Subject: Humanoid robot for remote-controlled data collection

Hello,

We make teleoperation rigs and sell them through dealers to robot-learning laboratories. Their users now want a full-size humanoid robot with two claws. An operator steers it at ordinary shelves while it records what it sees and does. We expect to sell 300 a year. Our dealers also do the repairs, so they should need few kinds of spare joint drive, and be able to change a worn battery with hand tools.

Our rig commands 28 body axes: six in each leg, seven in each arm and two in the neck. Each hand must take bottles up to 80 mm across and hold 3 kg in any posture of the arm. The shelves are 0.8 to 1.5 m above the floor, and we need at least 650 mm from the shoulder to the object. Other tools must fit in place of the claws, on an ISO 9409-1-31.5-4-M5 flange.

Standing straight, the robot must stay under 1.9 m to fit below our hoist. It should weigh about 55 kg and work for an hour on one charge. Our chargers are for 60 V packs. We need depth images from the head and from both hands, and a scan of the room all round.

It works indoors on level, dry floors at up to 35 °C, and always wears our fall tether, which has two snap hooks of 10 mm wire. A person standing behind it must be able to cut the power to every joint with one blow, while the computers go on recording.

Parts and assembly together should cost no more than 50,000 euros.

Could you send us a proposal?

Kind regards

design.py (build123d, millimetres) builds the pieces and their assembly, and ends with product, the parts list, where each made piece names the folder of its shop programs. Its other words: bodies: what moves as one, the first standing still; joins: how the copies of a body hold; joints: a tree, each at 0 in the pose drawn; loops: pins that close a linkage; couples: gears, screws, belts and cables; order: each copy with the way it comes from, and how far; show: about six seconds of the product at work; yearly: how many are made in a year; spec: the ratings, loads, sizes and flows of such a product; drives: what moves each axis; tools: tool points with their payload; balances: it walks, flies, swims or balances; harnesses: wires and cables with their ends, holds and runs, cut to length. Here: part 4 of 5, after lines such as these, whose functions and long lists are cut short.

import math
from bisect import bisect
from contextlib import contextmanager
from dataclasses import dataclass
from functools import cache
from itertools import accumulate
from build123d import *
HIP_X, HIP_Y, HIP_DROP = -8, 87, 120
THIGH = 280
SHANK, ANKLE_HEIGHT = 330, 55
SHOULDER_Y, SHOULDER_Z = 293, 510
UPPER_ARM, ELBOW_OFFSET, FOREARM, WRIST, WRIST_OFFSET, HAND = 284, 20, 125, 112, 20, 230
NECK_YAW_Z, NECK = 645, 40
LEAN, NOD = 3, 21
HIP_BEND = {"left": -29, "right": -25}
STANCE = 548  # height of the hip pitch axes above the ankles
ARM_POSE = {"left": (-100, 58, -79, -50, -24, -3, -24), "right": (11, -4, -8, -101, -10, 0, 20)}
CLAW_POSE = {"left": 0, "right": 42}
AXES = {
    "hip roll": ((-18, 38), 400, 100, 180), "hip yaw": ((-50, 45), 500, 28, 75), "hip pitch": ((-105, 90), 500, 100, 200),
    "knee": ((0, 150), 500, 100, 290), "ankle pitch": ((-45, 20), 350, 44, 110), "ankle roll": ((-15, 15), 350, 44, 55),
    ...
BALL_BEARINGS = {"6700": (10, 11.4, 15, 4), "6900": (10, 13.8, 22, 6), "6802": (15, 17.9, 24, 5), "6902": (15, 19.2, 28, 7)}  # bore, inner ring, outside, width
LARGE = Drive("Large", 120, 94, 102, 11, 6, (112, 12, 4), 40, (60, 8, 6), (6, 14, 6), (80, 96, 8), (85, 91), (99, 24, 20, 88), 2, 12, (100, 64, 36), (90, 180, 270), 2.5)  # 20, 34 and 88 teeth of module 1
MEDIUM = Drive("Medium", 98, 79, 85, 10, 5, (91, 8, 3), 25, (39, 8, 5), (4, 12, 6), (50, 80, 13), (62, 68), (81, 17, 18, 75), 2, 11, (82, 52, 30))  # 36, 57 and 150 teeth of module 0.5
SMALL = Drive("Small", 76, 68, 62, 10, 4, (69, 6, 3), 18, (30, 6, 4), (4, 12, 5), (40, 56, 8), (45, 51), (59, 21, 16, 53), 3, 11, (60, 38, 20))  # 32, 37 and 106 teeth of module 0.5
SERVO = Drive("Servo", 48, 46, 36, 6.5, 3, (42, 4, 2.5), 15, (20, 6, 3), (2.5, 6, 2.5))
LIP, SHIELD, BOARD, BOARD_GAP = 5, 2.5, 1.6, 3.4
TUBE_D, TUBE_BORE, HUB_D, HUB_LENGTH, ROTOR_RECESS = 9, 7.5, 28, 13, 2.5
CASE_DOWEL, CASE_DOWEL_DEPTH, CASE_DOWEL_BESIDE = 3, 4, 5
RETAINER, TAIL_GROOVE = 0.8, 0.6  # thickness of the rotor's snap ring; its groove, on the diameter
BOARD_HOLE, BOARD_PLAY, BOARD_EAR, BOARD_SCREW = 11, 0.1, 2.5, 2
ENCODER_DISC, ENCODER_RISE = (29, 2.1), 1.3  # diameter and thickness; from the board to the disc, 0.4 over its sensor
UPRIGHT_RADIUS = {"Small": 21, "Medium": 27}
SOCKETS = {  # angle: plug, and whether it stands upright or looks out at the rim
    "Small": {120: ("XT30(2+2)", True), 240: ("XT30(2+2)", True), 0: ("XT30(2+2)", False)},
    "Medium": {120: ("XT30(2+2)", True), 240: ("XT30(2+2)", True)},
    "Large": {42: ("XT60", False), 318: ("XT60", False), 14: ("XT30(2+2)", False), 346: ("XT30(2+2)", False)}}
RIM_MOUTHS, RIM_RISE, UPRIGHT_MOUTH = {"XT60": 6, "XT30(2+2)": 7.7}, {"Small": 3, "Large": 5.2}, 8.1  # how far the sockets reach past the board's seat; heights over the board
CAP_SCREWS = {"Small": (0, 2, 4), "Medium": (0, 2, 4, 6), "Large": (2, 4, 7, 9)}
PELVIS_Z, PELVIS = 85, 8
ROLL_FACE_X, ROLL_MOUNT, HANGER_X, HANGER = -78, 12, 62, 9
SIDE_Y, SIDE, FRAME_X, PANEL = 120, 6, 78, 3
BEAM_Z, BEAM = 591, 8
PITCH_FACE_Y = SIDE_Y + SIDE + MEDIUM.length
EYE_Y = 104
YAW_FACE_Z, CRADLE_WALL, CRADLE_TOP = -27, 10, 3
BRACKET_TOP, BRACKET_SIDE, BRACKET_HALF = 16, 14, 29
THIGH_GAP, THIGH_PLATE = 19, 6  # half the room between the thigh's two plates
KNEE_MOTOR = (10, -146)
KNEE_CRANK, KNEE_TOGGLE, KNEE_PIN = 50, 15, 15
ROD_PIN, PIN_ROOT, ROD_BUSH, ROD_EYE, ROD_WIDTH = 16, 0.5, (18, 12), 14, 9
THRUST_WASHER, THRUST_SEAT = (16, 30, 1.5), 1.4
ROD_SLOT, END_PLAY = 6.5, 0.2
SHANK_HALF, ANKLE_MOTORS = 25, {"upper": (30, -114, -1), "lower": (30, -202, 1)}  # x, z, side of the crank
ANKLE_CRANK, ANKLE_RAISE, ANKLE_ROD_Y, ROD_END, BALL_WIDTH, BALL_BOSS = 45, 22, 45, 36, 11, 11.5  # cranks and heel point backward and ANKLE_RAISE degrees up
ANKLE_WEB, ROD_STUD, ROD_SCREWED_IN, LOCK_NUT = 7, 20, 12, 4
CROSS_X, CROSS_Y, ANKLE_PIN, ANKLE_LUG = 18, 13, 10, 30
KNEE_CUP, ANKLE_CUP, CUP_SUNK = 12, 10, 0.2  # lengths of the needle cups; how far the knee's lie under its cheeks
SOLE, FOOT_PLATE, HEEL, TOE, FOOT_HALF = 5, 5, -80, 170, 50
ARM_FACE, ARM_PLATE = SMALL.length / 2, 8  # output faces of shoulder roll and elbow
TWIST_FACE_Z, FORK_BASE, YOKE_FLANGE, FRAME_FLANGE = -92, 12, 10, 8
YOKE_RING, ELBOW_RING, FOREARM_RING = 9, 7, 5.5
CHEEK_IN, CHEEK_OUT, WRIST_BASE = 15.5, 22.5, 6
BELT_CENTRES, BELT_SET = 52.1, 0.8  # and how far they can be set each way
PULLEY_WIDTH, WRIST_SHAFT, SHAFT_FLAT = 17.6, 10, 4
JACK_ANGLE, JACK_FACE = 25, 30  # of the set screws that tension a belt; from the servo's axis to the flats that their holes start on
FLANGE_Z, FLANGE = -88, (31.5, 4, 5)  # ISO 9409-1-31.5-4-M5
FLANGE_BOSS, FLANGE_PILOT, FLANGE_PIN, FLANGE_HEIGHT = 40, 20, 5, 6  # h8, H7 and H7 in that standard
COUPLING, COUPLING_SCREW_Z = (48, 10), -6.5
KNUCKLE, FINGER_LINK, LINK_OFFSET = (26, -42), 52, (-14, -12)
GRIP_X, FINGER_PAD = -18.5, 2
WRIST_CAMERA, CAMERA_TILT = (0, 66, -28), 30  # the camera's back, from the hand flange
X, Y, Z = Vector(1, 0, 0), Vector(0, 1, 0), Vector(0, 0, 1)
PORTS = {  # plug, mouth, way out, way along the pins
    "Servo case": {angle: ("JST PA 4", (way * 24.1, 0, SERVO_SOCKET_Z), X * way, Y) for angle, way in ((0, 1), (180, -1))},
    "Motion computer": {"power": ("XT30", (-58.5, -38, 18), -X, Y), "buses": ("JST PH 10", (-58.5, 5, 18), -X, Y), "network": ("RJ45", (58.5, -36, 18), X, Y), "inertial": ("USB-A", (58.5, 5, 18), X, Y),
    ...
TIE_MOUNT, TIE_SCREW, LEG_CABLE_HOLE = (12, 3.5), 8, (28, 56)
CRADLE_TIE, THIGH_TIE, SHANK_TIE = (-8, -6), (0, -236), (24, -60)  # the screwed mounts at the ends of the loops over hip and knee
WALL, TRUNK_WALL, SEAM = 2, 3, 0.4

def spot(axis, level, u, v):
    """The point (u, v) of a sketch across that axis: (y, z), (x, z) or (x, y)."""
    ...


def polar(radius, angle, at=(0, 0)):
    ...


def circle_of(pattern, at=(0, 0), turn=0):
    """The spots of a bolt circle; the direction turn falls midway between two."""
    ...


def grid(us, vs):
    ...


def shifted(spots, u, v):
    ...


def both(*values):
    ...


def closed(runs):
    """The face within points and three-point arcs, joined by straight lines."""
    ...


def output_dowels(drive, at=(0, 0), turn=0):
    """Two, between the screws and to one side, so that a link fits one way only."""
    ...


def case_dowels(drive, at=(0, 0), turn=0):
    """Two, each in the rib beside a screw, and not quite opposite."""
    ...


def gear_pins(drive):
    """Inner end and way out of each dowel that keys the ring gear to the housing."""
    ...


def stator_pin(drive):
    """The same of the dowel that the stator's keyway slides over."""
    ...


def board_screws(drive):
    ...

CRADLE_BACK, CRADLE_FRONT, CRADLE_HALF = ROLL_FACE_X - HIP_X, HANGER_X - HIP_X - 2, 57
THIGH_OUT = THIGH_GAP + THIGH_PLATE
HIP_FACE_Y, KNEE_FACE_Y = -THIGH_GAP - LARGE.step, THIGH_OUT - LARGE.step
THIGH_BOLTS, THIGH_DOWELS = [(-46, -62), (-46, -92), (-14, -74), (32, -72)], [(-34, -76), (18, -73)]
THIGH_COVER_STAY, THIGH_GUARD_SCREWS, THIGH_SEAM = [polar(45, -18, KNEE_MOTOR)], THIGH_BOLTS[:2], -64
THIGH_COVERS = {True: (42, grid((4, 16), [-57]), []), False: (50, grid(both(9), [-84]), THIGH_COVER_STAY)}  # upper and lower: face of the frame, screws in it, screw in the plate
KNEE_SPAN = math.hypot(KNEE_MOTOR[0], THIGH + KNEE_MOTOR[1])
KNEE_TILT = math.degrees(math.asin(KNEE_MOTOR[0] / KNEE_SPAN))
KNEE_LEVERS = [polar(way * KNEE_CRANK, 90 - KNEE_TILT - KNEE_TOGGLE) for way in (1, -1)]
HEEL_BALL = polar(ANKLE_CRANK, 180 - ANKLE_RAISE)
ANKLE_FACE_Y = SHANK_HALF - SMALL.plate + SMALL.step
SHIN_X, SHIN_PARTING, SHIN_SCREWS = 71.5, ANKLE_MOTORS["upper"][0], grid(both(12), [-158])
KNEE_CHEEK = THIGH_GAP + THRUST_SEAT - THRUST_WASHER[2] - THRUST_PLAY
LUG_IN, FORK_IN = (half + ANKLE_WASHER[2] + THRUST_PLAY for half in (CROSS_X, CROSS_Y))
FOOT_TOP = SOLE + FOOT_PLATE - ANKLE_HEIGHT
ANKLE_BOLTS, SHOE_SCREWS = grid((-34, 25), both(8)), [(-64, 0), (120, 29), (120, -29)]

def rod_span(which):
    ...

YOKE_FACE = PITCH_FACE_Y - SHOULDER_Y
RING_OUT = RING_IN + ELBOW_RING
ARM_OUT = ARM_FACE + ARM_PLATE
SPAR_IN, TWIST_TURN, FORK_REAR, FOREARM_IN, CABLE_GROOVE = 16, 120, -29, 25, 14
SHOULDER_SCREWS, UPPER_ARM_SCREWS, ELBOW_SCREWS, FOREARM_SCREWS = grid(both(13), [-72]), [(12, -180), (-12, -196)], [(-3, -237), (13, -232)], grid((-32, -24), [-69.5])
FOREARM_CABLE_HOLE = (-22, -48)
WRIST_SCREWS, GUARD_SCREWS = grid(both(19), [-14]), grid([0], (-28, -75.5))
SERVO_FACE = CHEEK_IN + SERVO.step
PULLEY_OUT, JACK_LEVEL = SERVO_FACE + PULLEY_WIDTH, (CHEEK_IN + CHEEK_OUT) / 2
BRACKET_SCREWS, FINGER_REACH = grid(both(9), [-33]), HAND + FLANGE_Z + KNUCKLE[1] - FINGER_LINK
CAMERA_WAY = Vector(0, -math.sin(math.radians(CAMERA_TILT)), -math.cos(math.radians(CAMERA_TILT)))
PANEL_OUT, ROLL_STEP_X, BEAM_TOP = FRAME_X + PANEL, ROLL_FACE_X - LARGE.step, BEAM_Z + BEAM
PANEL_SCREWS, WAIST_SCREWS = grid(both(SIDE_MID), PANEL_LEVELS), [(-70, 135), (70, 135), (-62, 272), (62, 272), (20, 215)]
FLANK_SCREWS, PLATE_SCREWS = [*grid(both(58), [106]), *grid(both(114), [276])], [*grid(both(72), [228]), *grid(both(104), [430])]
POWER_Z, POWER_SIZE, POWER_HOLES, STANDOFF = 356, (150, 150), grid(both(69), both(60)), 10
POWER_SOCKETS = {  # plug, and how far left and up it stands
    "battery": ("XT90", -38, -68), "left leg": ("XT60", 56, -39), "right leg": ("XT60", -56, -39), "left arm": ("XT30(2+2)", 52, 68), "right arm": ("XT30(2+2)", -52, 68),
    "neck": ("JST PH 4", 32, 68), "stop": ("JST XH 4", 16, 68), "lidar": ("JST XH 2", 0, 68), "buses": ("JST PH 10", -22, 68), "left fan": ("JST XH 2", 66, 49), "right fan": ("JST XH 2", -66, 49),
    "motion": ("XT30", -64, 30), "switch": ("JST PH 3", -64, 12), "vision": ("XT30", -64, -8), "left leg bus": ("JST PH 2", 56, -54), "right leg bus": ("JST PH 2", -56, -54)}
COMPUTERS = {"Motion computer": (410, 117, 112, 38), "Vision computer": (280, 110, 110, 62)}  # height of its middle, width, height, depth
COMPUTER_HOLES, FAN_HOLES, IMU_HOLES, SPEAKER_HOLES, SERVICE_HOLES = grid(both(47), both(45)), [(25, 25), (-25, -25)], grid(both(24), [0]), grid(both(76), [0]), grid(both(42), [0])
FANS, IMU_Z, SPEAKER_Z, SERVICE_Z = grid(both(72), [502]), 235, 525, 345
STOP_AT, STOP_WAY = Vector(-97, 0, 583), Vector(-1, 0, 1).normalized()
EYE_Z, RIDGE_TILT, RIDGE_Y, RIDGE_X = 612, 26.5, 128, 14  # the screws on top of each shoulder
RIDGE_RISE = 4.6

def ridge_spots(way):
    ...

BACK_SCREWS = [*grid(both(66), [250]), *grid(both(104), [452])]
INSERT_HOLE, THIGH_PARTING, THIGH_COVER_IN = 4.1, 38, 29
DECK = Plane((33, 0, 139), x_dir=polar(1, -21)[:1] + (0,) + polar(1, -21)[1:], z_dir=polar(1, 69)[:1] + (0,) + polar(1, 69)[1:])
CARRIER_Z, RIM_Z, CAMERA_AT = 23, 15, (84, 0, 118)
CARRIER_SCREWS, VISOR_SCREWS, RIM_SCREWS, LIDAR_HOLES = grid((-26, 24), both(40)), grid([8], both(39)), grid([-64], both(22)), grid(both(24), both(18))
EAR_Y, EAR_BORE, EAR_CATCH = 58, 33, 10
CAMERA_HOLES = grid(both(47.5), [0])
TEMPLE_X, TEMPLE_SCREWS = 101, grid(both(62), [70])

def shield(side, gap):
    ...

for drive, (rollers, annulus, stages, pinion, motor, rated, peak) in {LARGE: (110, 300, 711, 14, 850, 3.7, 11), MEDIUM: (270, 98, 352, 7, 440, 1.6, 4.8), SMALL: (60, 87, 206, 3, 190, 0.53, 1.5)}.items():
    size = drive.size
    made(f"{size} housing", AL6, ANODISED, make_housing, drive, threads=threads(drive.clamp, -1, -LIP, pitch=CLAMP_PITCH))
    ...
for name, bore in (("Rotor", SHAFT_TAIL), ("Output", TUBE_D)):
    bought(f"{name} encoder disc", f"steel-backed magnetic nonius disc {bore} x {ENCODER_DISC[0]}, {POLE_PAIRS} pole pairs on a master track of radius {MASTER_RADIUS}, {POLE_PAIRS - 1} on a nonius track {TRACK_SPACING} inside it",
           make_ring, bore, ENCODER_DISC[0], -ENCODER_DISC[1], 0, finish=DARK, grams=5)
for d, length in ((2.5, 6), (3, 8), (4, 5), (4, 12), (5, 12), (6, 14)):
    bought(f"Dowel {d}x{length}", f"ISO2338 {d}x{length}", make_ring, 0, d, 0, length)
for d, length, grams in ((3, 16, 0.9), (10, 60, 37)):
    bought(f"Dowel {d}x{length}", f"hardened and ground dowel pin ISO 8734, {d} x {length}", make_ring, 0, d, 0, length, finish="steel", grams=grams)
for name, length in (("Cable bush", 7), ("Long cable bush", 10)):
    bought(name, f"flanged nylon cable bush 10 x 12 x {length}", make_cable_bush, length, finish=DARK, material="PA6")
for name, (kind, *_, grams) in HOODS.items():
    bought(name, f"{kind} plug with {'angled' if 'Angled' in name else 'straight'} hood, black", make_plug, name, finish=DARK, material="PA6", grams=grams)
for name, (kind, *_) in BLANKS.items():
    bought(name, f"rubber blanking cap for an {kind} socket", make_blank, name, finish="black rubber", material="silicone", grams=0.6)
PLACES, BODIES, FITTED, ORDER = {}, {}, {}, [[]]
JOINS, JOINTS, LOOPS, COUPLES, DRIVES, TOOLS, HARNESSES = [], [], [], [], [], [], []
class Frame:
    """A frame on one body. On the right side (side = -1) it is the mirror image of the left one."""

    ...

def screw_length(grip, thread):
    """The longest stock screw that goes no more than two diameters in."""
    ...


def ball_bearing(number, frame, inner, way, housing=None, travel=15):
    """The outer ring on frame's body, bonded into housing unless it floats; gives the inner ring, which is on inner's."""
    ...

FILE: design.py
class Module:
    """A drive in its place: case is its frame on the body that holds it, out the same on the body that it turns."""

    def __init__(self, drive, name, case, out, joint=None, way=-Z, travel=20, closed=True, board=None):
        self.drive, self.case, self.out = drive, case, out
        if drive is SERVO:
            self.motor = [case.add("Servo case"), out.add("Servo output")]
            case.step(self.motor, way, travel)
            self.pin_output(self.motor[1])
        else:
            with case.group(f"{name} drive", way, travel):
                self.build(name, joint or name, closed, board or f"{drive.size} driver board")

    def build(self, name, joint, closed, board):
        drive, case, out, size, depth = self.drive, self.case, self.out, self.drive.size, self.drive.length
        spin = case.hinge(f"{name} rotor", (0, 0, drive.shield_z - 7), Z)
        housing = case.put(f"{size} housing")
        races = [case.add(f"{size} output bearing outer"), out.add(f"{size} output bearing inner")]
        case.step(races, -Z, depth)
        ring, carrier, sun = case.add(f"{size} ring gear"), out.add(f"{size} carrier"), spin.at((0, 0, 7 - drive.shield_z)).add(f"{size} sun")
        case.step([ring, carrier, sun], -Z, depth)
        JOINS.extend([[races[0], housing, "glue"], [races[1], carrier, "press"], [ring, housing, "glue"]])
        for at, way in gear_pins(drive):
            case.at(at, way, Z).put("Dowel 4x5", Z, 12, press=housing)
        out.put(f"{size} bearing nut", Z, 10)
        clamp = case.put(f"{size} clamp ring", Z, 10)
        spin = case.on(spin)
        with case.group(f"{name} rotor", -Z, depth):
            shield = case.put(f"{size} shield", press=housing)
            inner = [ball_bearing("6802", case.at((0, 0, drive.shield_z - z)), spin, Z, shield) for z in (12, 7)]
            shaft = spin.put(f"{size} rotor shaft", Z, press=inner, glue=sun)
            rotor = spin.put(f"{size} rotor", -Z, glue=shaft)
            spin.at((0, 0, drive.rotor_z + ROTOR_RECESS - RETAINER)).put("Rotor snap ring", -Z, 10, snap=shaft)
            spin.at((0, 0, drive.rotor_z)).put("Rotor encoder disc", -Z, 10, glue=[rotor, shaft])
        case.at(*stator_pin(drive), Z).put("Dowel 4x5", Z, 12, press=housing)
        stator = case.put(f"{size} stator", -Z, depth, glue=housing)
        self.board = case.at((0, 0, drive.board_z), -Z).put(board, Z, 15, solder=stator)
        case.screws(BOARD_SCREW, 6, "z", drive.joint_z, -1, board_screws(drive))
        with out.group(f"{name} tube", -Z, depth):
            tube = out.put(f"{size} cable tube", glue=carrier)
            out.at((0, 0, drive.joint_z - ENCODER_RISE)).put("Output encoder disc", Z, depth, glue=tube)
        case.dowels(CASE_DOWEL, 8 if closed else 16, "z", drive.joint_z + CASE_DOWEL_DEPTH, -1, case_dowels(drive), housing)
        with case.group(f"{name} cap", -Z, 20):
            self.cap = case.put(f"{size} cap")
            JOINS.append([ball_bearing("6700", case.at((0, 0, drive.tail_z)), out, Z, self.cap), tube, "press"])
        if closed:
            thread, spots = drive.mount[2], circle_of(drive.mount)
            level = thread * (drive is LARGE) - depth
            case.screws(thread, screw_length(drive.joint_z - level, thread), "z", level, -1, [spots[k] for k in CAP_SCREWS[size]], sunk=drive is not LARGE)
            case.dowels(CASE_DOWEL, 8, "z", -drive.step - CASE_DOWEL_DEPTH, 1, case_dowels(drive), housing)
        case.put(f"{size} seal", Z, 10, press=clamp)
        self.pin_output(carrier)
        self.housing, self.motor = housing, [stator, rotor]
        sense = Vector(next(j for j in JOINTS if j["name"] == joint)["axis"]).dot(Vector(case.way(Z * case.side))) * (-1 if case.body == joint else 1)
        COUPLES.append({"follows": f"{name} rotor", "drive": joint, "ratio": round(sense) * drive.ratio, "between": [sun, carrier], "unit": True})

    def pin_output(self, flange):
        d, length, proud = self.drive.dowel
        self.out.dowels(d, length, "z", proud - length, 1, output_dowels(self.drive), flange)

    def screw_case(self, ring=None):
        """A ring that fills the step to the output takes countersunk screws."""
        drive, plate = self.drive, ring or self.drive.plate
        self.case.screws(drive.mount[2], screw_length(plate, drive.mount[2]), "z", plate - drive.step, 1, circle_of(drive.mount), sunk=bool(ring))

    def screw_rear(self, plate, which=slice(None)):
        """Through the plate and the rear cap."""
        drive = self.drive
        cap = 0 if drive is SERVO else drive.length + drive.joint_z
        self.case.screws(drive.mount[2], screw_length(plate + cap, drive.mount[2]), "z", -drive.length - plate, -1, circle_of(drive.mount)[which])

    def screw_output(self, plate, sunk=False, bushed=None):
        """bushed: the link, if a cable passes through it here."""
        thread = self.drive.output[2]
        self.out.screws(thread, screw_length(plate, thread), "z", plate, 1, circle_of(self.drive.output), sunk)
        if bushed:
            self.out.at((0, 0, plate)).put("Cable bush" if plate < YOKE_FLANGE else "Long cable bush", Z, 12, glue=bushed)


def axis_of(parent, side, axis, origin, way, angle):
    return parent.hinge(f"{side} {axis}".strip(), origin, way, angle, AXES[axis][0])


def driven(link, axis, motor, **more):
    _, speed, rated, peak = AXES[axis]
    DRIVES.append({"joint": link.body, "by": motor, "rated": rated, "peak": peak, "speed": speed, "brake": False, **more})


def fit_hip(trunk, side):
    """Roll drive, cradle and trunnion."""
    cradle = axis_of(trunk, side, "hip roll", (HIP_X, HIP_Y, 0), X, 0)
    roll = Module(LARGE, cradle.body, trunk.at((ROLL_FACE_X, HIP_Y, 0), X, Z), cradle.at((CRADLE_BACK, 0, 0), X, Z))
    roll.screw_case()
    piece = cradle.put("Hip cradle", X, 10)
    roll.screw_output(CRADLE_WALL)
    trunnion = cradle.at((CRADLE_FRONT, 0, 0), X).put("Trunnion", Z, 15, press=piece)
    driven(cradle, "hip roll", roll.motor)
    return cradle, roll, trunnion


def fit_leg(cradle, side):
    """From the yaw drive down to the sole, which lies flat on the floor."""
    slant = LEAN + HIP_BEND[side]
    ankle_bend = -math.degrees(math.acos((STANCE - THIGH * math.cos(math.radians(slant))) / SHANK))
    knee_bend = -slant - ankle_bend
    bracket = axis_of(cradle, side, "hip yaw", (0, 0, 0), Z, 0)
    thigh = axis_of(bracket, side, "hip pitch", (0, 0, -HIP_DROP), Y, HIP_BEND[side])
    shank = axis_of(thigh, side, "knee", (0, 0, -THIGH), Y, knee_bend)
    cross = axis_of(shank, side, "ankle pitch", (0, 0, -SHANK), Y, ankle_bend)
    foot = axis_of(cross, side, "ankle roll", (0, 0, 0), X, 0)

    yaw = Module(MEDIUM, bracket.body, cradle.at((0, 0, YAW_FACE_Z), -Z, X), bracket.at((0, 0, YAW_FACE_Z), -Z, Y))
    yaw.screw_case()
    bracket.put("Hip bracket", -Z, 10)
    yaw.screw_output(BRACKET_TOP)

    swing = KNEE_TILT + KNEE_TOGGLE + knee_bend
    crank = thigh.hinge(f"{side} knee crank", spot("y", 0, *KNEE_MOTOR), Y, swing)
    pins = grid([0], both(KNEE_CRANK))
    rods = [crank.hinge(f"{side} {which} knee rod", spot("y", 0, *at), Y, KNEE_TILT - swing) for which, at in zip(("front", "rear"), pins)]
    with thigh.group(f"{side} thigh", Y, 10):
        cheek = thigh.put("Thigh plate")
        thigh.at((0, -THIGH_GAP - THRUST_SEAT, -THIGH), Y).put("Thrust washer", Z, 10, glue=cheek)
        pitch = Module(LARGE, thigh.body, thigh.at((0, HIP_FACE_Y, 0), -Y, -X), bracket.at((0, HIP_FACE_Y, -HIP_DROP), -Y, -Z))
        pitch.screw_case()
        with thigh.group(f"{side} thigh frame", Y, LARGE.length):
            frame = thigh.put("Thigh frame", glue=pitch.housing)
            thigh.at((0, THIGH_GAP + THRUST_SEAT, -THIGH), -Y).put("Thrust washer", Z, 10, glue=frame)
            thigh.dowels(5, 12, "y", 7 - THIGH_GAP, -1, THIGH_DOWELS, frame)
            knee = Module(LARGE, shank.body, thigh.at(spot("y", KNEE_FACE_Y, *KNEE_MOTOR), -Y, -X), crank.at((0, KNEE_FACE_Y, 0), -Y, Z), crank.body)
            knee.screw_case()
            knee.out.put("Knee crank", Z, 10)
            knee.screw_output(KNEE_FACE_Y - ROD_SLOT, sunk=True)
            for rod in rods:
                with rod.group(rod.body, -Y, 20):
                    bar = rod.put("Knee rod")
                    JOINS.extend([bush, bar, "press"] for bush in rod.several("Rod bush", "y", -ROD_BUSH[1] / 2, 1, [(0, 0), (0, -KNEE_SPAN)], 15))
            crank.several("Knee washer", "y", -ROD_SLOT, -1, pins)
            crank.screws(6, 10, "y", -ROD_SLOT - 1.6, -1, pins)
        thigh.screws(6, 20, "y", -THIGH_OUT, -1, THIGH_BOLTS, sunk=True)
    pitch.screw_output(BRACKET_SIDE, sunk=True)

    ankles, cranks = {}, {}
    with shank.group(f"{side} shank", -Z, 70):
        bone = shank.put("Shank")
        for way in (1, -1):
            shank.at((0, way * (KNEE_CHEEK - CUP_SUNK - KNEE_CUP), 0), Y * way).put("Needle bearing 15", Z, 15, press=bone)
            shank.at((0, way * (SHANK_HALF - ANKLE_CUP), -SHANK), Y * way).put("Needle bearing 10", Z, 15, press=bone)
            shank.at((0, way * FORK_IN, -SHANK), Y * -way).put("Ankle thrust washer", Z, 10, glue=bone)
            shank.then(-Z, 30)
        for which, (x, z, way) in ANKLE_MOTORS.items():
            cranks[which] = shank.hinge(f"{side} {which} ankle crank", (x, way * ANKLE_FACE_Y, z), Y, ankle_bend)
            ankles[which] = Module(SMALL, f"{side} {which} ankle", shank.at((x, way * ANKLE_FACE_Y, z), Y * way, Z * way * -1), cranks[which].at(z=Y * way, x=spot("y", 0, *HEEL_BALL)), cranks[which].body, travel=55)
            ankles[which].screw_case()
            lever = ankles[which].out.put("Ankle crank", Z, 10)
            ankles[which].screw_output(ANKLE_WEB, sunk=True, bushed=lever if which == "upper" else None)
    for rod, lever in zip(rods, KNEE_LEVERS):
        shank.at(spot("y", 0, *lever), Y).put("Rod pin", Z, 45, press=bone)
        LOOPS.append({"between": [rod.body, shank.body], "at": shank.point(spot("y", 0, *lever)), "axis": shank.way(Y)})
    thigh.at((0, THIGH_OUT, -THIGH), Y).put("Knee pin", Z, 55)
    thigh.at((0, -THIGH_OUT, -THIGH), -Y).put("Knee washer", Z, 10)
    thigh.screws(6, 10, "y", -THIGH_OUT - 1.6, -1, [(0, -THIGH)])

    with cross.group(f"{side} foot", -Z, 30):
        block = foot.put("Ankle block")
        for way in (1, -1):
            foot.at((way * (ANKLE_LUG - ANKLE_CUP), 0, 0), X * way).put("Needle bearing 10", Z, 30, press=block)
            foot.at((way * LUG_IN, 0, 0), X * -way).put("Ankle thrust washer", Z, 10, glue=block)
            foot.then(Z, 40)
        spider = cross.put("Ankle cross", Z, 25)
        cross.at((-ANKLE_LUG, 0, 0), X).put("Dowel 10x60", Z, 65, press=spider)
        foot.put("Shoe", -Z, 40)
        plate = foot.at((0, 0, SOLE - ANKLE_HEIGHT)).put("Foot plate", -Z, 10)
        foot.screws(5, 16, "z", SOLE - ANKLE_HEIGHT, -1, ANKLE_BOLTS, sunk=True)
        foot.at((0, 0, -ANKLE_HEIGHT)).put("Sole", -Z, 10, glue=plate)
        foot.screws(3, 6, "z", FOOT_TOP + WALL, 1, SHOE_SCREWS)
    for way in (1, -1):
        cross.at((0, way * 5.2, 0), Y * way).put("Dowel 10x20", Z, 25, press=spider)
    for which, (x, z, way) in ANKLE_MOTORS.items():
        span, top, heel = rod_span(which), spot("y", way * (ANKLE_ROD_Y - ANKLE_FACE_Y), *HEEL_BALL), spot("y", way * ANKLE_ROD_Y, *HEEL_BALL)
        link = cranks[which].hinge(f"{side} {which} ankle rod", top, Y, math.degrees(math.asin(x / span)) - ankle_bend, kind="ball")
        with link.group(link.body, Y * way, 15):
            link.at((0, 0, ROD_END + ROD_STUD - ROD_SCREWED_IN - span)).put(f"{which.capitalize()} ankle rod")
            link.at((0, 0, -ROD_END - LOCK_NUT)).put("Lock nut", Z, 20)
            link.at((0, 0, ROD_END - span)).put("Lock nut", -Z, 20)
            link.step([link.add("Rod end"), cranks[which].at(top, Y).add("Rod end ball")], Z, 15)
            link.step([link.at((0, 0, -span), -Z).add("Rod end"), foot.at(heel, Y).add("Rod end ball")], -Z, 15)
        cranks[which].screws(8, 20, "y", top.Y + way * BALL_WIDTH / 2, way, [HEEL_BALL])
        foot.screws(8, 25, "y", way * (ANKLE_ROD_Y + BALL_WIDTH / 2), way, [HEEL_BALL])
        LOOPS.append({"between": [link.body, foot.body], "at": foot.point(heel), "axis": foot.way(Y), "type": "ball"})

    driven(bracket, "hip yaw", yaw.motor)
    driven(thigh, "hip pitch", pitch.motor)
    driven(shank, "knee", knee.motor)
    driven(cross, "ankle pitch", ankles["upper"].motor, **{"with": foot.body})
    driven(foot, "ankle roll", ankles["lower"].motor, **{"with": cross.body})
    thigh.put("Thigh guard", Y, 90)
    thigh.screws(3, 8, "y", THIGH_OUT + WALL, 1, THIGH_GUARD_SCREWS)
    for cover, (level, screws, _) in zip(("Upper thigh cover", "Lower thigh cover"), THIGH_COVERS.values()):
        thigh.put(cover, X, 24)
        thigh.then(X - Z, 120)
        thigh.screws(3, 8, "x", level + WALL, 1, screws)
    thigh.screws(3, 10, "y", -THIGH_COVER_IN, -1, THIGH_COVER_STAY, sunk=True)
    thigh.sideways(30)
    shank.put("Shin cover", X, 40)
    shank.screws(3, 8, "x", SHIN_X + WALL, 1, SHIN_SCREWS)
    return dict(cradle=cradle, bracket=bracket, thigh=thigh, shank=shank, yaw=yaw, pitch=pitch, knee=knee, **ankles)

def fit_wrist_axis(fork, cross, joint, axis, frame, spider):
    """Bearings, shaft, servo, pulleys and belt. fork and cross are frames on the pivot, with Z toward the belt and X toward the servo."""
    belt_side, head_side = (fork.at((0, 0, way * (CHEEK_OUT - BALL_BEARINGS["6900"][3])), Z * way) for way in (1, -1))
    with cross.group(f"{joint.body} shaft", -Z, 65):  # each bearing is pressed on with the shaft's head on the anvil
        shaft = cross.put("Wrist shaft")
        JOINS.append([ball_bearing("6900", head_side, cross, -Z, frame, 65), shaft, "press"])
    JOINS.append([ball_bearing("6900", belt_side, cross, Z, frame, 25), shaft, "press"])
    cross.at((0, -8, 0), Y).put("Dowel 3x16", -Z, 18, press=[shaft, spider])
    pulley = fork.hinge(f"{joint.body} servo", (BELT_CENTRES, 0, SERVO_FACE), Z)
    servo = Module(SERVO, joint.body, pulley.on(fork).turned(Z, 0 if axis == "wrist roll" else 90), pulley, travel=50)
    servo.screw_case()
    for angle in both(180 - JACK_ANGLE):
        fork.at((*polar(JACK_FACE, angle, (BELT_CENTRES, 0)), JACK_LEVEL), Vector(*polar(1, angle)), Z).put("Set screw", Z, 16)
        fork.then(Z, 60)
    with fork.group(f"{joint.body} belt", Z, 18):
        wheels = [pulley.add("Servo pulley"), cross.at((0, 0, SERVO_FACE)).add("Shaft pulley")]
        fork.step(wheels, Z)
        band = fork.at((0, 0, SERVO_FACE)).add("Wrist belt")
        ORDER[-1].append({"put": [band], "in_place": "wound"})  # endless, and laid round both pulleys before they go on
    JOINS.append([wheels[1], shaft, "glue"])
    servo.screw_output(PULLEY_WIDTH, sunk=True)
    cross.screws(3, 10, "z", PULLEY_OUT, 1, sunk=True)
    COUPLES.append({"follows": pulley.body, "drive": joint.body, "between": wheels, "belt": band})
    driven(joint, axis, servo.motor)
    return servo


def fit_claw(hand, side):
    """Bought as a unit: two parallelogram fingers, geared together."""
    flange, opening = hand.at((0, 0, FLANGE_Z)), CLAW_POSE[side]
    with flange.group(f"{side} coupling", -Z, 10):
        flange.dowels(FLANGE_PIN, 12, "z", -7, 1, [(FLANGE[0] / 2 * hand.side, 0)], flange.put("Claw coupling"))
    flange.screws(FLANGE[2], 12, "z", FLANGE[2] + 0.5 - COUPLING[1], -1, circle_of(FLANGE))
    parts, cranks, tips = [flange.add("Claw body")], [], []
    for name, palm in ((f"{side} claw", flange), (f"{side} second finger", flange.turned(Z, 180))):
        crank = palm.hinge(name, spot("y", 0, *KNUCKLE), -Y, opening, None if cranks else AXES["claw"][0])
        idler = palm.hinge(f"{name} link", spot("y", 0, *KNUCKLE) + spot("y", 0, *LINK_OFFSET), -Y, opening)
        tip = crank.hinge(f"{name} tip", (0, 0, -FINGER_LINK), -Y, -opening)
        LOOPS.append({"between": [tip.body, idler.body], "at": idler.point(0, 0, -FINGER_LINK), "axis": palm.way(Y)})
        cranks.append(crank.add("Claw crank"))
        parts += [cranks[-1], idler.add("Claw link"), tip.add("Fingertip")]
        tips.append((tip, parts[-1]))
    COUPLES.append({"follows": f"{side} second finger", "drive": f"{side} claw", "ratio": 1, "between": cranks[::-1], "unit": True})
    with flange.group(f"{side} claw", -Z, 12):
        flange.step(parts, -Z)
        for tip, finger in tips:
            tip.at((GRIP_X, 0, 0), X, Y * hand.side).put("Finger pad", -Y * hand.side, 30, glue=finger)
    for axis, way in grid("xy", (1, -1)):
        flange.screws(3, 8, axis, way * 28, way, [(0, COUPLING_SCREW_Z)], sunk=True)
    driven(Frame(f"{side} claw", flange.place), "claw", [parts[0], cranks[0]], brake=True)  # its gearbox locks itself
    TOOLS.append({"on": parts[0], "at": hand.point(0, 0, 20 - HAND), "payload_kg": 3})
    flange.put("Camera bracket", Y, 20)
    flange.screws(3, 8, "y", 20, 1, BRACKET_SCREWS)
    flange.then(-Z, 90)
    eye = flange.at(WRIST_CAMERA, CAMERA_WAY)
    camera = eye.put("Wrist camera", Z, 10)
    eye.screws(3, 10, "z", -5, -1, grid([0], both(10)))
    return dict(flange=flange, claw=parts[0], eye=eye, camera=camera)


def fit_shoulder(trunk, side):
    """The pitch drive, screwed by its rear to the trunk's side plate."""
    yoke = axis_of(trunk, side, "shoulder pitch", (0, SHOULDER_Y, SHOULDER_Z), Y, ARM_POSE[side][0])
    pitch = Module(MEDIUM, yoke.body, trunk.at((0, PITCH_FACE_Y, SHOULDER_Z), Y, Z), yoke.at((0, YOKE_FACE, 0), Y), way=Z, closed=False)
    pitch.screw_rear(SIDE)
    driven(yoke, "shoulder pitch", pitch.motor)
    return yoke, pitch


def fit_arm(yoke, pitch, side):
    pose = ARM_POSE[side]
    fork = axis_of(yoke, side, "shoulder roll", (0, 0, 0), X, pose[1])
    upper = axis_of(fork, side, "arm twist", (0, 0, 0), Z, pose[2])
    fore = axis_of(upper, side, "elbow", (ELBOW_OFFSET, 0, -UPPER_ARM), Y, pose[3])
    wrist = axis_of(fore, side, "forearm twist", (-ELBOW_OFFSET, 0, -FOREARM), Z, pose[4])
    cross = axis_of(wrist, side, "wrist roll", (0, 0, -WRIST), X, pose[5])
    hand = axis_of(cross, side, "wrist pitch", (0, 0, -WRIST_OFFSET), Y, pose[6])

    pitch.screw_output(YOKE_FLANGE, bushed=yoke.put("Shoulder yoke", Y, 10))
    roll = Module(SMALL, fork.body, yoke.at((ARM_FACE, 0, 0), X, -Y), fork.at((ARM_FACE, 0, 0), X, Z))
    roll.screw_case(YOKE_RING)
    with fork.group(f"{side} upper arm", X, 10):
        upper.put("Upper arm frame")
        twist = Module(SMALL, upper.body, upper.at((0, 0, TWIST_FACE_Z)).turned(Z, TWIST_TURN), fork.at((0, 0, TWIST_FACE_Z)), way=Z, closed=False)
        for half, way in ((slice(0, 3), -X), (slice(3, 6), X)):
            twist.screw_rear(FRAME_FLANGE, half)
            upper.then(way, 80)
        frame = fork.put("Shoulder fork", Z, 10)
        twist.screw_output(FORK_BASE, bushed=frame)
    roll.screw_output(ARM_PLATE, sunk=True, bushed=frame)
    elbow = Module(SMALL, fore.body, upper.at((ELBOW_OFFSET, ARM_FACE, -UPPER_ARM), Y, Z), fore.at((0, ARM_FACE, 0), Y, Z), board="Elbow driver board")
    elbow.screw_case(ELBOW_RING)
    upper.put("Outer elbow shell", Y, 40)
    upper.screws(3, 8, "y", RING_OUT + WALL, 1, ELBOW_SCREWS)
    upper.put("Inner elbow shell", -Y, 40)
    upper.tapping_screws("elbow", "y")
    upper.sideways(90)
    with fore.group(f"{side} forearm", Y, 10):
        frame = fore.put("Forearm frame")
        fore.at(spot("y", ARM_OUT, *FOREARM_CABLE_HOLE), Y).put("Cable bush", Z, 16, glue=frame)
        turn = Module(SERVO, wrist.body, fore.at((-ELBOW_OFFSET, 0, -FOREARM), -Z), wrist.at(z=-Z))
        turn.screw_case(FOREARM_RING)
    elbow.screw_output(ARM_PLATE, sunk=True, bushed=frame)
    frame = wrist.put("Wrist frame", -Z, 10)
    turn.screw_output(WRIST_BASE, bushed=frame)
    with cross.group(f"{side} wrist cross", -Z, 30):
        spider = cross.put("Wrist cross")
    sway = fit_wrist_axis(wrist.at((0, 0, -WRIST), -X, Z), cross.at(z=-X, x=Z), cross, "wrist roll", frame, spider)
    frame = hand.put("Hand frame", -Z, 30)
    nod = fit_wrist_axis(hand.at(z=Y, x=-Z), cross.at((0, 0, -WRIST_OFFSET), Y, -Z), hand, "wrist pitch", frame, spider)
    claw = fit_claw(hand, side)
    for link, axis, module in ((fork, "shoulder roll", roll), (upper, "arm twist", twist), (fore, "elbow", elbow), (wrist, "forearm twist", turn)):
        driven(link, axis, module.motor)
    return dict(yoke=yoke, fork=fork, upper=upper, fore=fore, wrist=wrist, cross=cross, hand=hand, pitch=pitch, roll=roll, twist=twist, elbow=elbow, turn=turn, sway=sway, nod=nod, **claw)


# ================================================================ Wiring
# Rails, all from the power board:
#   battery   60 V (67 V full), 40 A fuse in the pack, which is charged through the service panel; each channel of the stop button opens a DC contactor in the drives' rail
#   each leg  60 V, 30 A fuse, with its CAN bus: drivers of hip roll, hip pitch and knee; hip yaw behind 10 A on the hip roll's board, both ankle drives behind 10 A on the knee's
#   each arm  60 V, 10 A fuse, with its CAN bus: drivers of shoulder pitch, roll, twist and elbow; then, behind 3 A on the elbow's board, three wrist servos and the claw
#   neck      60 V, 2 A fuse, with its CAN bus: two servos
#   24 V      1.7 A: motion computer (the five buses, inertial unit), 37 W
#   24 V      3.3 A: vision computer (lidar data), 36 W, and through its USB ports three cameras and the speaker, 13 W with their losses
#   12 V      3.3 A: lidar, two fans, contactor coils
# A large drive takes 16 A at rated torque and full speed together, a shoulder drive 4.5 A. The fuses pass twice their rating for a step or a lift; the controller allows no more.
# Each motor's phases and both its encoders are on its own driver board.
# Each bus has its 120 ohms in the motion computer and in its last drive: a solder jumper on the lower ankle's board, a switch in claw and servo.
CAMERA_CABLES = {"left": [(515, 635, 675), (490, 635, 605), (410, 610, 535), (315, 560, 485), (200, 475, 455), (100, 390, 440)],
                 "right": [(295, 300, 85), (190, 325, 70), (30, 345, 105), (-105, 320, 200), (-100, 295, 380)]}
LABELLED = "labelled, and cut to reach its own socket"
BUS = (("+60V", "red"), ("GND", "black"), ("CANH", "yellow"), ("CANL", "green"))


def socket(module, angle, **more):
    """The bus socket at that angle of a drive."""
    case = module.case
    if module.drive is SERVO:
        return port(case, module.motor[0], angle, **more)
    sockets = SOCKETS[module.drive.size]
    out = -Z if sockets[angle][1] else Vector(*polar(1, angle))
    return {"board": module.board, "ref": f"J{list(sockets).index(angle * case.side % 360) + 1}", "out": case.way(out), "keyed": LABELLED, **more}


def socket_mouth(module, angle):
    drive, (kind, upright), ray = module.drive, SOCKETS[module.drive.size][angle], Vector(*polar(1, angle))
    radius, rise = (UPRIGHT_RADIUS[drive.size], UPRIGHT_MOUTH) if upright else (drive.seat / 2 + RIM_MOUTHS[kind], RIM_RISE[drive.size])
    return module.case.at(ray * radius + Z * (drive.joint_z - rise), -Z if upright else ray, Z.cross(ray))


def plugged(module, angle, **more):
    """A socket that shows, with its black plug; a run's length starts at the socket's mouth."""
    kind, upright = SOCKETS[module.drive.size][angle]
    return socket(module, angle, drawn=socket_mouth(module, angle).put("Angled bus plug" if upright else "Supply plug" if kind == "XT60" else "Bus plug", Z, 10), **more)


def blanked(module, angle):
    """A spare socket that no cover hides."""
    kind, upright = SOCKETS[module.drive.size][angle]
    socket_mouth(module, angle).put(f"{'Upright' if upright else 'Supply' if kind == 'XT60' else 'Rim'} socket blank", Z, 15, press=module.cap)


def port(frame, copy, name, **more):
    """A socket of a bought unit."""
    plug, at, out, row = PORTS[copy.rpartition("-")[0]][name]
    return {"on": copy, "by": plug, "at": frame.point(*at), "out": frame.way(out), "row": frame.way(row), "keyed": LABELLED, **more}


def unit(piece, name, **more):
    return port(Frame("trunk", PLACES[piece][0]), f"{piece}-1", name, **more)


def supply(name, **more):
    return {"board": "Power board-1", "ref": f"J{list(POWER_SOCKETS).index(name) + 1}", "keyed": LABELLED, **more}


def tie(frame, piece, at, out, along, d=4, screwed=False):
    """A tie mount for a bundle d across, put on that piece as soon as it is fitted: bedded in epoxy, or screwed where a leg's loop pulls on it."""
    copy = next(c for c in BODIES[frame.body][::frame.side] if c.startswith(piece))
    base, (steps, step) = frame.at(at, out, along), FITTED[copy]
    ORDER.append([step])
    mount = base.put("Screwed tie mount", Z, 20) if screwed else base.put("Tie mount", Z, 20, glue=copy)
    if screwed:
        base.screws(3, 8, "z", TIE_MOUNT[1], 1, [(TIE_SCREW, 0)], sunk=True)
    place = steps.index(step)
    steps[place:place + 1] = ORDER.pop()
    return {"tie": mount, "at": base.point(0, 0, TIE_MOUNT[1] + d / 2 + 0.1), "along": base.way(X)}


def led(frame, *points):
    return [frame.point(*point) for point in points]


def harness(name, runs, cover=None, after=None, wires=(), cables=()):
    """Runs name their ends and holds by the entries themselves; so do wires (net, end, pin, end, pin, wire, amps) and cables."""
    names = {}
    for entry in (entry for run in runs for entry in run if isinstance(entry, dict)):
        names.setdefault(id(entry), (f"{'H' if 'along' in entry else 'X'}{len(names) + 1}", entry))

    def named(entry):
        return names[id(entry)][0] if isinstance(entry, dict) else entry

    HARNESSES.append({
        "name": name, "after": after or ORDER[0][-1]["put"][0],
        "ends": {key: entry for key, entry in names.values() if key[0] == "X"}, "holds": {key: entry for key, entry in names.values() if key[0] == "H"},
        "runs": [{"via": [named(entry) for entry in run], **({"cover": cover} if cover else {})} for run in runs],
        "wires": [[net, f"{named(a)}.{i}", f"{named(b)}.{k}", wire, amps] for net, a, i, b, k, wire, amps in wires],
        "cables": [{"kind": kind, "d": d, "from": named(a), "to": named(b), **more} for kind, d, a, b, more in cables]})


def limb_net(limb, net):
    """On the power board each limb's nets have names of their own."""
    return f"{limb.upper().replace(' ', '_')}_{net.strip('+')}>{net}" if limb else net


def can_pair(start, first, end, last, limb=None):
    """Two fine-stranded wires 0.87 across, twisted together with no jacket, from the pins that begin at first to those that begin at last."""
    return [(limb_net(limb, net), start, first + k, end, last + k, f"AWG26 PTFE flex twisted pair {colour}", 0.05) for k, (net, colour) in enumerate(BUS[2:])]


def supply_pair(start, end, pins, wire, amps, plus):
    return [(net, start, pin, end, pin, f"{wire} {colour}", amps) for net, pin, (_, colour) in zip((plus, "GND"), pins, BUS)]


def bus(name, gauge, amps, *run, limb=None, fused=False, **more):
    """One hop of a limb's chain: the supply pair and the CAN pair loose in one braid, on one plug at each end. It fills a third of a cable tube."""
    plus = "FUSED_60V>+60V" if fused else limb_net(limb, "+60V")
    harness(name, [run], "braid", wires=supply_pair(run[0], run[-1], (1, 2), f"AWG{gauge} PTFE flex", amps, plus) + can_pair(run[0], 3, run[-1], 3, limb), **more)


def heavy_bus(name, amps, power_in, data_in, shared, power_out, data_out, limb=None):
    """One hop between large drives, where supply and CAN pair each have their own plug: two branches in, the runs that they share, and two branches out."""
    harness(name, [power_in, data_in, *shared, power_out, data_out], "braid",
            wires=supply_pair(power_in[0], power_out[-1], (2, 1), "AWG12 silicone", amps, limb_net(limb, "+60V")) + can_pair(data_in[0], 1 if limb else 3, data_out[-1], 3, limb))


def pair(name, nets, gauge, amps, *run):
    wires = [(net, run[0], k, run[-1], k, f"AWG{gauge} silicone {'black' if net == 'GND' else 'red' if k % 2 or 'GND' in nets else 'white'}", amps) for k, net in enumerate(nets, 1)]
    harness(name, [run], "twisted", wires=wires)


def patch(name, kind, d, amps, *run):
    """A ready-made cable."""
    harness(name, [run], cables=[(kind, d, run[0], run[-1], {"amps": amps})])


def through_bore(module, angle, length, end=socket, **more):
    """From an angled plug on an upright socket into the drive's hollow shaft, and through it; length runs on to the next hold."""
    back, inward = -module.drive.length, module.case.way(Vector(*polar(-1, angle)))
    return [end(module, angle, exit=inward, **more), length, *led(module.case, (*polar(4, angle), back - 7), (0, 0, back + 2), (0, 0, back / 2), (0, 0, 4))]


def wire_leg(trunk, side, cradle, thigh, shank, roll, yaw, pitch, knee, upper, lower, **_):
    def on_rib(angle, z):
        return tie(roll.case, roll.housing, (*polar(LARGE.d / 2, angle), z), Vector(*polar(1, angle)), Z, 9)

    for module, angle in ((knee, 42), (upper, 0), (lower, 0), (lower, 120)):
        blanked(module, angle)
    cap = HIP_FACE_Y + LARGE.length
    waist, rump = tie(trunk, "Side plate", (-5, SIDE_Y, 215.5), -Y, X, 9), on_rib(15, -46)
    heavy_bus(f"{side} leg feed", 20, [supply(f"{side} leg"), 165, *led(trunk, (22, 62, 300), (35, 105, 235)), waist], [supply(f"{side} leg bus"), 155, *led(trunk, (44, 62, 285), (35, 108, 225)), waist],
              [[waist, 245, *led(trunk, (-55, 100, 210), (-85, 70, 165), (-97, 62, 95)), rump]],
              [rump, 115, *led(trunk, (-150, 58, 82), (-164, 30, 78)), plugged(roll, 42)], [rump, 95, *led(trunk, (-145, 85, 82), (-159, 105, 84)), plugged(roll, 346)], f"{side} leg")
    bus(f"{side} hip yaw lead", 18, 4.5, plugged(roll, 14), 190, *led(trunk, (-150, 58, 86), (-118, 34, 62), (ROLL_STEP_X, *LEG_CABLE_HOLE)), tie(trunk, "Pelvis plate", (-35, 33, PELVIS_Z), -Z, X, 5), 110,
        *led(trunk, (5, 42, 76), (12, 66, 68)), plugged(yaw, 120, exit=cradle.way(X)), fused=True)
    flank, hip, hub = on_rib(285, -40), tie(cradle, "Hip cradle", spot("y", CRADLE_HALF, *CRADLE_TIE), Y, X, 9, True), tie(thigh, pitch.cap, (0, cap, -TIE_SCREW), Y, Z, 9, True)
    heavy_bus(f"{side} hip loop", 20, [plugged(roll, 318), 120, *led(trunk, (-163, 160, 58), (-150, 162, 26)), flank, 128, *led(trunk, (-68, 175, 8)), hip],
              [plugged(yaw, 240, exit=cradle.way(Y)), 125, *led(cradle, (-14, 52, 54), (-40, 62, 22)), hip], [[hip, 195, *led(cradle, (48, 70, -26), (38, 76, -68), (2, 76, -98)), hub]],
              [hub, 160, *led(thigh, (-14, 70, -52), (-48, 62, -76), (-66, 56, -66)), plugged(pitch, 42)], [hub, 150, *led(thigh, (-20, 74, -40), (-70, 66, -38), (-82, 56, -24)), plugged(pitch, 14)])
    rim = tie(thigh, pitch.cap, (-38, cap, -4), Y, Z, 9)
    heavy_bus(f"{side} knee lead", 20, [plugged(pitch, 318), 125, *led(thigh, (-66, 68, 62), (-48, 80, 42)), rim], [plugged(pitch, 346), 100, *led(thigh, (-80, 62, 24), (-52, 70, 24)), rim], [],
              [rim, 130, *led(thigh, (-48, 82, -48), (-58, 96, -78)), plugged(knee, 318)], [rim, 165, *led(thigh, (-55, 82, -55), (-76, 96, -112)), plugged(knee, 346)])
    bus(f"{side} knee loop", 18, 7.5, plugged(knee, 14), 155, *led(thigh, (-70, 88, -182), (-20, 48, -210)), tie(thigh, "Thigh frame", spot("y", THIGH_OUT, *THIGH_TIE), Y, Z, 5, True), 130,
        *led(thigh, (0, 48, -THIGH)), tie(shank, "Shank", spot("y", SHANK_HALF, *SHANK_TIE), Y, Z, 5, True), 80, *led(shank, (18, 50, -92)), plugged(upper, 120, exit=shank.way(Z)), fused=True)
    bus(f"{side} ankle lead", 18, 4, *through_bore(upper, 240, 190, plugged), *led(shank, (35, -51, -130), (46, -49, -170)), plugged(lower, 240, exit=shank.way(Z), fitted_in_place=True))


def wire_arm(trunk, side, yoke, fork, upper, fore, wrist, cross, hand, flange, pitch, roll, twist, elbow, turn, sway, nod, claw, **_):
    bus(f"{side} arm feed", 16, 10, supply(f"{side} arm"), 100, *led(trunk, (30, 60, 420), (23, 100, 425)), tie(trunk, "Side plate", (23, SIDE_Y, 454), -Y, Z, 6), 43,
        *led(trunk, (23, 112, 475)), socket(pitch, 120, exit=trunk.way(-Z)), limb=f"{side} arm")
    bus(f"{side} shoulder lead", 18, 8, *through_bore(pitch, 240, 170), *led(yoke, (0, -78, 0), (-15, -63, 0)), socket(roll, 0, fitted_in_place=True))
    plug, length, *way = through_bore(twist, 240, 190, fitted_in_place=True)
    bus(f"{side} twist lead", 18, 6, *through_bore(roll, 120, 140), *led(fork, (51, 0, -11)), tie(fork, "Shoulder fork", (ARM_OUT, 0, -32), X, Z, 5), length,
        *led(fork, (34, 0, -54), (10, 0, -60)), *way[::-1], plug)
    bus(f"{side} elbow lead", 18, 4.5, socket(twist, 120), 75, *led(upper, (-1, -20, -192), (17, -27, -218)), socket(elbow, 0), after=f"@{side} elbow drive")
    bus(f"{side} forearm lead", 22, 2.4, socket(elbow, 120), 155, *led(elbow.case, (*polar(10, 120), -SMALL.length - 16), (0, 0, -SMALL.length), (0, 0, -ARM_FACE), (0, 0, 4)), *led(fore, (-4, 50, -9)),
        tie(fore, "Forearm frame", (-12.4, ARM_OUT, -27), Y, Vector(11, 0, 24), 3.5), 110, *led(fore, (-22, 38, -48), (-28, 18, -52), (-42, 5, -62), (-53, 0, -82)), socket(turn, 180, fitted_in_place=True), fused=True)
    bus(f"{side} wrist lead", 24, 2, socket(turn, 0), 140, *led(fore, (14, 0, -84), (2, 0, -73), (-12, 0, -72), (-20, 0, -82), (-20, 0, -FOREARM)), *led(wrist, (4, 0, -20)), socket(sway, 0, fitted_in_place=True))
    bus(f"{side} wrist loop", 24, 1.3, socket(sway, 180), 75, *led(wrist, (5, 12, -97)), *led(cross, (-8, 16, 0)), tie(cross, "Wrist cross", (-8, 1, -WRIST_OFFSET), -X, Y + Z, 3.3), 90,
        *led(hand, (-24, -10, -20), (-41, -10, -41)), socket(nod, 0))
    bus(f"{side} claw lead", 24, 0.4, socket(nod, 180), 75, *led(hand, (40, -8, -61), (45, -2, -96)), port(flange, claw, 0))


def wire_head(trunk, neck, head, deck, turn, nod, **_):
    bus("neck feed", 24, 0.6, supply("neck", after="@rear panel"), 235, *led(trunk, (40, 32, 440), (14, 54, 560), (4, 54, 600), (0, 42, 613)), socket(turn, 0), limb="neck", after="Collar-1")
    bus("neck lead", 26, 0.3, socket(turn, 180), 245, *led(trunk, (0, -42, 613), (0, -54, 598), (0, -28, 570), (0, 0, 595), (0, 0, NECK_YAW_Z)), *led(neck, (-10, -3, 11), (-32, -9, 20), (-36, -10, 34)), socket(nod, 0, fitted_in_place=True))
    camera, lidar, power = unit("Head camera", "data", exit=deck.way(-X)), unit("Lidar", "data", exit=deck.way(-Z)), supply("lidar")
    depths, points = unit("Vision computer", "head camera"), unit("Vision computer", "lidar")
    nape, spine = tie(neck, "Servo case", (-SERVO.d / 2, 5, NECK), -X, Z, 7), tie(trunk, "Rear panel", (-FRAME_X, 34, 500), X, Z, 7)
    harness("head sensors", [[camera, 90, tie(deck, "Head frame", (-12, 44, 0), -Z, X), 195, *led(head, (-18, 34, 125), (-27, 14, 50)), nape], [lidar, 192, *led(head, (-24, 4, 100)), nape],
                             [nape, 290, *led(trunk, (-30, 30, 635), (-3, 58, 600), (-15, 70, 560), (-60, 45, 545)), spine],
                             [spine, 300, *led(trunk, (-25, 34, 470), (0, 34, 400), (25, 30, 346)), depths], [spine, 265, *led(trunk, (-25, 25, 470), (-5, 14, 400), (22, 8, 335)), points],
                             [spine, 165, *led(trunk, (-20, 20, 470), (30, 2, 435)), power]],
            wires=[("+12V", power, 1, lidar, 1, "AWG26 silicone red", 0.6), ("GND", power, 2, lidar, 2, "AWG26 silicone black", 0.6)],
            cables=[("black USB robot cable", 3.5, camera, depths, {"amps": 0.7}), ("black Cat6 robot cable", 3.6, lidar, points, {"amps": 0.1})])


def wire_trunk(trunk, sides):
    pair("battery lead", ("GND", "PACK"), 10, 28, supply("battery", out=trunk.way(-Z)), 115, *led(trunk, (50, -24, 230), (24, 16, 226)), unit("Battery", "power"))
    pair("charging lead", ("GND", "CHARGE"), 18, 6, {"on": "Service panel-1", "by": "lead", "at": trunk.point(-PANEL_OUT, -11, SERVICE_Z + 3), "out": trunk.way(X), "row": trunk.way(Y), "pitch": 2.5}, 90,
         *led(trunk, (-22, -8, 348)), tie(trunk, "Vision computer", (-16, -8, 328), X, Z, 4.5), 150, *led(trunk, (-5, -30, 260)), unit("Battery", "charge"))
    pair("motion supply", ("GND", "MOTION_24V"), 20, 1.5, supply("motion"), 145, *led(trunk, (10, -75, 382), (-40, -102, 372)), unit("Motion computer", "power"))
    pair("vision supply", ("GND", "VISION_24V"), 20, 2.1, supply("vision"), 180, *led(trunk, (10, -78, 330), (-20, -95, 255)), unit("Vision computer", "power"))
    board, computer = supply("buses"), unit("Motion computer", "buses")
    harness("buses", [[board, 110, *led(trunk, (10, -24, 420)), tie(trunk, "Motion computer", (-40, -50, 415), X, Y, 5), 75, *led(trunk, (-48, -84, 415)), computer]], "braid",
            wires=[wire for k, limb in enumerate(list(POWER_SOCKETS)[1:6]) for wire in can_pair(board, 2 * k + 1, computer, 2 * k + 1, limb)])
    stop = trunk.at(STOP_AT, STOP_WAY, Y)
    pair("stop lead", ("+12V", "COIL_A", "+12V", "COIL_B"), 22, 0.2, supply("stop"), 215, *led(trunk, (30, 14, 440), (-5, -15, 500)), tie(trunk, "Shoulder beam", (-26, -26, BEAM_Z), -Z, X), 90,
         *led(trunk, (-48, -12, 565), (-58, -3, 545)), {"on": "Stop button-1", "by": "solder", "at": stop.point(0, 0, -30), "out": stop.way(-Z), "row": stop.way(X), "pitch": 4})
    pair("switch lead", ("SLEEP", "GND"), 26, 0.01, supply("switch"), 110, *led(trunk, (20, -45, 358)), tie(trunk, "Vision computer", (-24, -16, 335), Z, X, 2.2), 58,
         {"on": "Service panel-1", "by": "lead", "at": trunk.point(-PANEL_OUT, -18, SERVICE_Z), "out": trunk.way(X), "row": trunk.way(Y), "pitch": 2})
    for (side, half), (y, z) in zip(sides.items(), FANS):
        pair(f"{side} fan lead", ("+12V", "GND"), 26, 0.2, supply(f"{side} fan"), 130, *led(trunk, (20, y, 405)), tie(half, "Motion computer", (-54, 58.5, 443), Y, X - Z, 2.2), 38,
             {"on": f"Fan-{1 + (y < 0)}", "by": "lead", "at": trunk.point(8 - FRAME_X, y, z - 30), "out": trunk.way(-Z), "row": trunk.way(Y), "pitch": 2})
        patch(f"{side} camera socket lead", "USB cable", 3.5, 0.5, {"on": "Service panel-1", "by": "lead", "at": half.point(-PANEL_OUT, 4, SERVICE_Z), "out": trunk.way(X)}, 58,
              tie(half, "Vision computer", (-45, 38, 335), Z, Y, 3.5), 135, *led(half, (-46, 108, 312)), unit("Vision computer", f"{side} camera"))
    patch("inertial cable", "USB cable", 3, 0.1, unit("Inertial unit", "data"), 280, *led(trunk, (20, 20, 245), (5, 80, 310), (-20, 105, 390), (-45, 105, 415)), unit("Motion computer", "inertial"))
    patch("network cable", "Cat6", 3.6, 0.1, unit("Vision computer", "network"), 105, *led(trunk, (-60, 105, 325), (-60, 107, 360)), unit("Motion computer", "network"))
    patch("service socket lead", "Cat6", 3.6, 0.1, {"on": "Service panel-1", "by": "lead", "at": trunk.point(-PANEL_OUT, 18, SERVICE_Z + 3), "out": trunk.way(X)}, 100, *led(trunk, (-36, 16, 352)),
          tie(trunk, "Motion computer", (-40, 12, 400), X, Z, 3.6), 165, *led(trunk, (-28, 10, 490), (-44, 10, 515)), unit("Motion computer", "service"))
    patch("speaker cable", "USB cable", 3, 0.6, {"on": "Speaker-1", "by": "lead", "at": trunk.point(PANEL_OUT + 8, -30, SPEAKER_Z - 19), "out": trunk.way(-Z)}, 295,
          *led(trunk, (70, -30, 470), (8, -22, 420), (26, -28, 335)), unit("Vision computer", "speaker"))


def wire_wrist_camera(trunk, side, fork, eye, camera, **_):
    """The cable hangs free under the arm, with slack for every joint's whole range, is tied behind the shoulder, and goes round the trunk to the service panel."""
    patch(f"{side} wrist camera cable", "black USB robot cable", 5, 0.5, port(eye, camera, "data"), 840, *led(trunk, *CAMERA_CABLES[side]), tie(fork, "Rear shoulder shell", (-60, 0, 0), -X, Z, 5), 520,
          *led(fork, (-85, 0, 45)), *led(trunk, (-140, 215, 420), (-155, 100, 350)), unit("Service panel", f"{side} camera", exit=trunk.way(Y)))


def cover_arm(arm):
    fork, upper, fore, wrist, hand = (arm[link] for link in ("fork", "upper", "fore", "wrist", "hand"))
    hand.put("Pitch guard", Y, 20)
    hand.screws(3, 8, "y", CHEEK_OUT + WALL, 1, GUARD_SCREWS)
    for half in (wrist, wrist.turned(Z, 180)):
        half.put("Wrist shell", X, 30)
        half.screws(3, 8, "x", CHEEK_OUT + WALL, 1, WRIST_SCREWS)
    upper.put("Inner upper arm shell", -Y, 70)
    upper.screws(3, 8, "y", SPAR_IN - WALL, -1, UPPER_ARM_SCREWS)
    upper.sideways()
    upper.put("Outer upper arm shell", Y, 50)
    upper.tapping_screws("upper arm", "y")
    fore.put("Inner forearm shell", -Y, 70)
    fore.screws(3, 8, "y", FOREARM_IN - WALL, -1, FOREARM_SCREWS)
    fore.sideways(90)
    fore.put("Outer forearm shell", Y, 50)
    fore.tapping_screws("forearm", "y")
    fore.sideways(100)
    fork.put("Rear shoulder shell", -X, 50)
    fork.screws(3, 8, "x", FORK_REAR - WALL, -1, SHOULDER_SCREWS)
    fork.put("Front shoulder shell", X, 50)
    fork.tapping_screws("shoulder", "x")


def fit_head(neck):
    head = axis_of(neck, "", "neck pitch", (0, 0, NECK), Y, NOD)
    nod = Module(SERVO, head.body, neck.at((0, SERVO_FACE, NECK), Y, -X), head.at((0, SERVO_FACE, 0), Y))
    nod.screw_case()
    deck = head.at(DECK.origin, DECK.z_dir, DECK.x_dir)
    with head.group("head", Y, 4):
        frame = head.put("Head frame")
        deck.inserts("z", CARRIER_Z, 1, CARRIER_SCREWS, frame)
        head.inserts("x", TEMPLE_X, 1, TEMPLE_SCREWS, frame)
        with deck.group("sensors", Z, 70):
            head.put("Sensor carrier")
            base = deck.at((0, 0, CARRIER_Z), -Z)
            lidar = base.add("Lidar")
            base.step([lidar, base.add("Lidar dome")], Z, 10)
            deck.screws(3, 8, "z", CARRIER_Z + 2, 1, LIDAR_HOLES)
            camera = head.at(CAMERA_AT, X).put("Head camera", Z, 10)
            head.screws(4, 8, "x", CAMERA_AT[0] - 2, -1, shifted(CAMERA_HOLES, 0, CAMERA_AT[2]))
        deck.screws(3, 6, "z", CARRIER_Z + 2, 1, CARRIER_SCREWS)
        with head.group("head rim", X + Z * 0.3, 120):
            deck.inserts("z", RIM_Z, -1, RIM_SCREWS, head.put("Head rim"))
        deck.screws(3, 6, "z", RIM_Z - WALL, -1, RIM_SCREWS)
        head.screws(3, 8, "x", TEMPLE_X + 3, 1, TEMPLE_SCREWS)
        with head.group("visor", X, 80):
            deck.inserts("z", CARRIER_Z + 2, -1, VISOR_SCREWS, head.put("Visor"))
        deck.screws(3, 6, "z", CARRIER_Z, -1, VISOR_SCREWS)
        deck.sideways(80)
    head.then(Z, 80)
    nod.screw_output(4)
    for way in (1, -1):
        head.at((0, way * EAR_Y, 0), Y * way).put("Ear cap", Z, 15, snap=frame)
    driven(head, "neck pitch", nod.motor)
    return dict(head=head, deck=deck, nod=nod, lidar=lidar, camera=camera)


def fit_electrics(trunk):
    """Each panel is equipped on the bench."""
    with trunk.group("front panel", X, 40):
        trunk.at((FRAME_X, 0, 0), X).put("Front panel")
        trunk.several("Standoff", "x", FRAME_X, -1, shifted(POWER_HOLES, 0, POWER_Z))
        trunk.at((FRAME_X - STANDOFF, 0, POWER_Z), -X, -Y).put("Power board", Z, 10)
        trunk.screws(3, 6, "x", FRAME_X - STANDOFF - BOARD, -1, shifted(POWER_HOLES, 0, POWER_Z))
        trunk.at((FRAME_X, 0, IMU_Z), -X).put("Inertial unit", Z, 10)
        trunk.screws(3, 6, "x", FRAME_X - 3, -1, shifted(IMU_HOLES, 0, IMU_Z))
        trunk.at((PANEL_OUT, 0, SPEAKER_Z), X).put("Speaker", Z, 10)
        trunk.screws(3, 6, "x", PANEL_OUT + 3, 1, shifted(SPEAKER_HOLES, 0, SPEAKER_Z))
    trunk.screws(3, 8, "x", PANEL_OUT, 1, PANEL_SCREWS)
    with trunk.group("rear panel", -X, 70):
        trunk.at((-PANEL_OUT, 0, 0), X).put("Rear panel")
        for name, (z, *_) in reversed(COMPUTERS.items()):
            trunk.at((-FRAME_X, 0, z), X).put(name, Z, 10)
            trunk.screws(3, 8, "x", -PANEL_OUT, -1, shifted(COMPUTER_HOLES, 0, z))
        for at in FANS:
            trunk.at((-FRAME_X, *at), X).put("Fan", Z, 10)
            trunk.screws(3, 18, "x", 15 - FRAME_X, 1, shifted(FAN_HOLES, *at))
        trunk.at((-PANEL_OUT, 0, SERVICE_Z), -X).put("Service panel", Z, 10)
        trunk.screws(3, 6, "x", -PANEL_OUT - 3, -1, shifted(SERVICE_HOLES, 0, SERVICE_Z))
    trunk.screws(3, 8, "x", -PANEL_OUT, -1, PANEL_SCREWS)


def cover_trunk(trunk, sides):
    with trunk.group("chest", X, 130):
        chest = trunk.put("Chest plate")
        JOINS.extend([insert, chest, "press"] for insert in trunk.several("Insert", "x", PANEL_OUT, -1, PLATE_SCREWS))  # knurled, and melted in
        trunk.put("Bib", X, 10, glue=chest)
    trunk.screws(4, 8, "x", FRAME_X, -1, PLATE_SCREWS)
    trunk.put("Back plate", -X, 130)
    trunk.screws(3, 6, "x", -PANEL_OUT - WALL, -1, BACK_SCREWS)
    for way, flank in ((1, "Front flank"), (-1, "Rear flank")):
        trunk.put(flank, X * way, 130)
        trunk.screws(3, 6, "x", way * (PANEL_OUT + WALL), way, FLANK_SCREWS)
        for at, normal in ridge_spots(way):
            trunk.at(at, normal).screws(3, 10, "z", RIDGE_RISE, 1, sunk=True)
    for half in sides.values():
        half.put("Waist cover", Y, 40)
        half.screws(3, 8, "y", SIDE_Y + SIDE + WALL, 1, [(x * half.side, z) for x, z in WAIST_SCREWS])
        half.sideways(40)
        half.at((0, EYE_Y, EYE_Z)).put("Eye bolt", Z, 20)
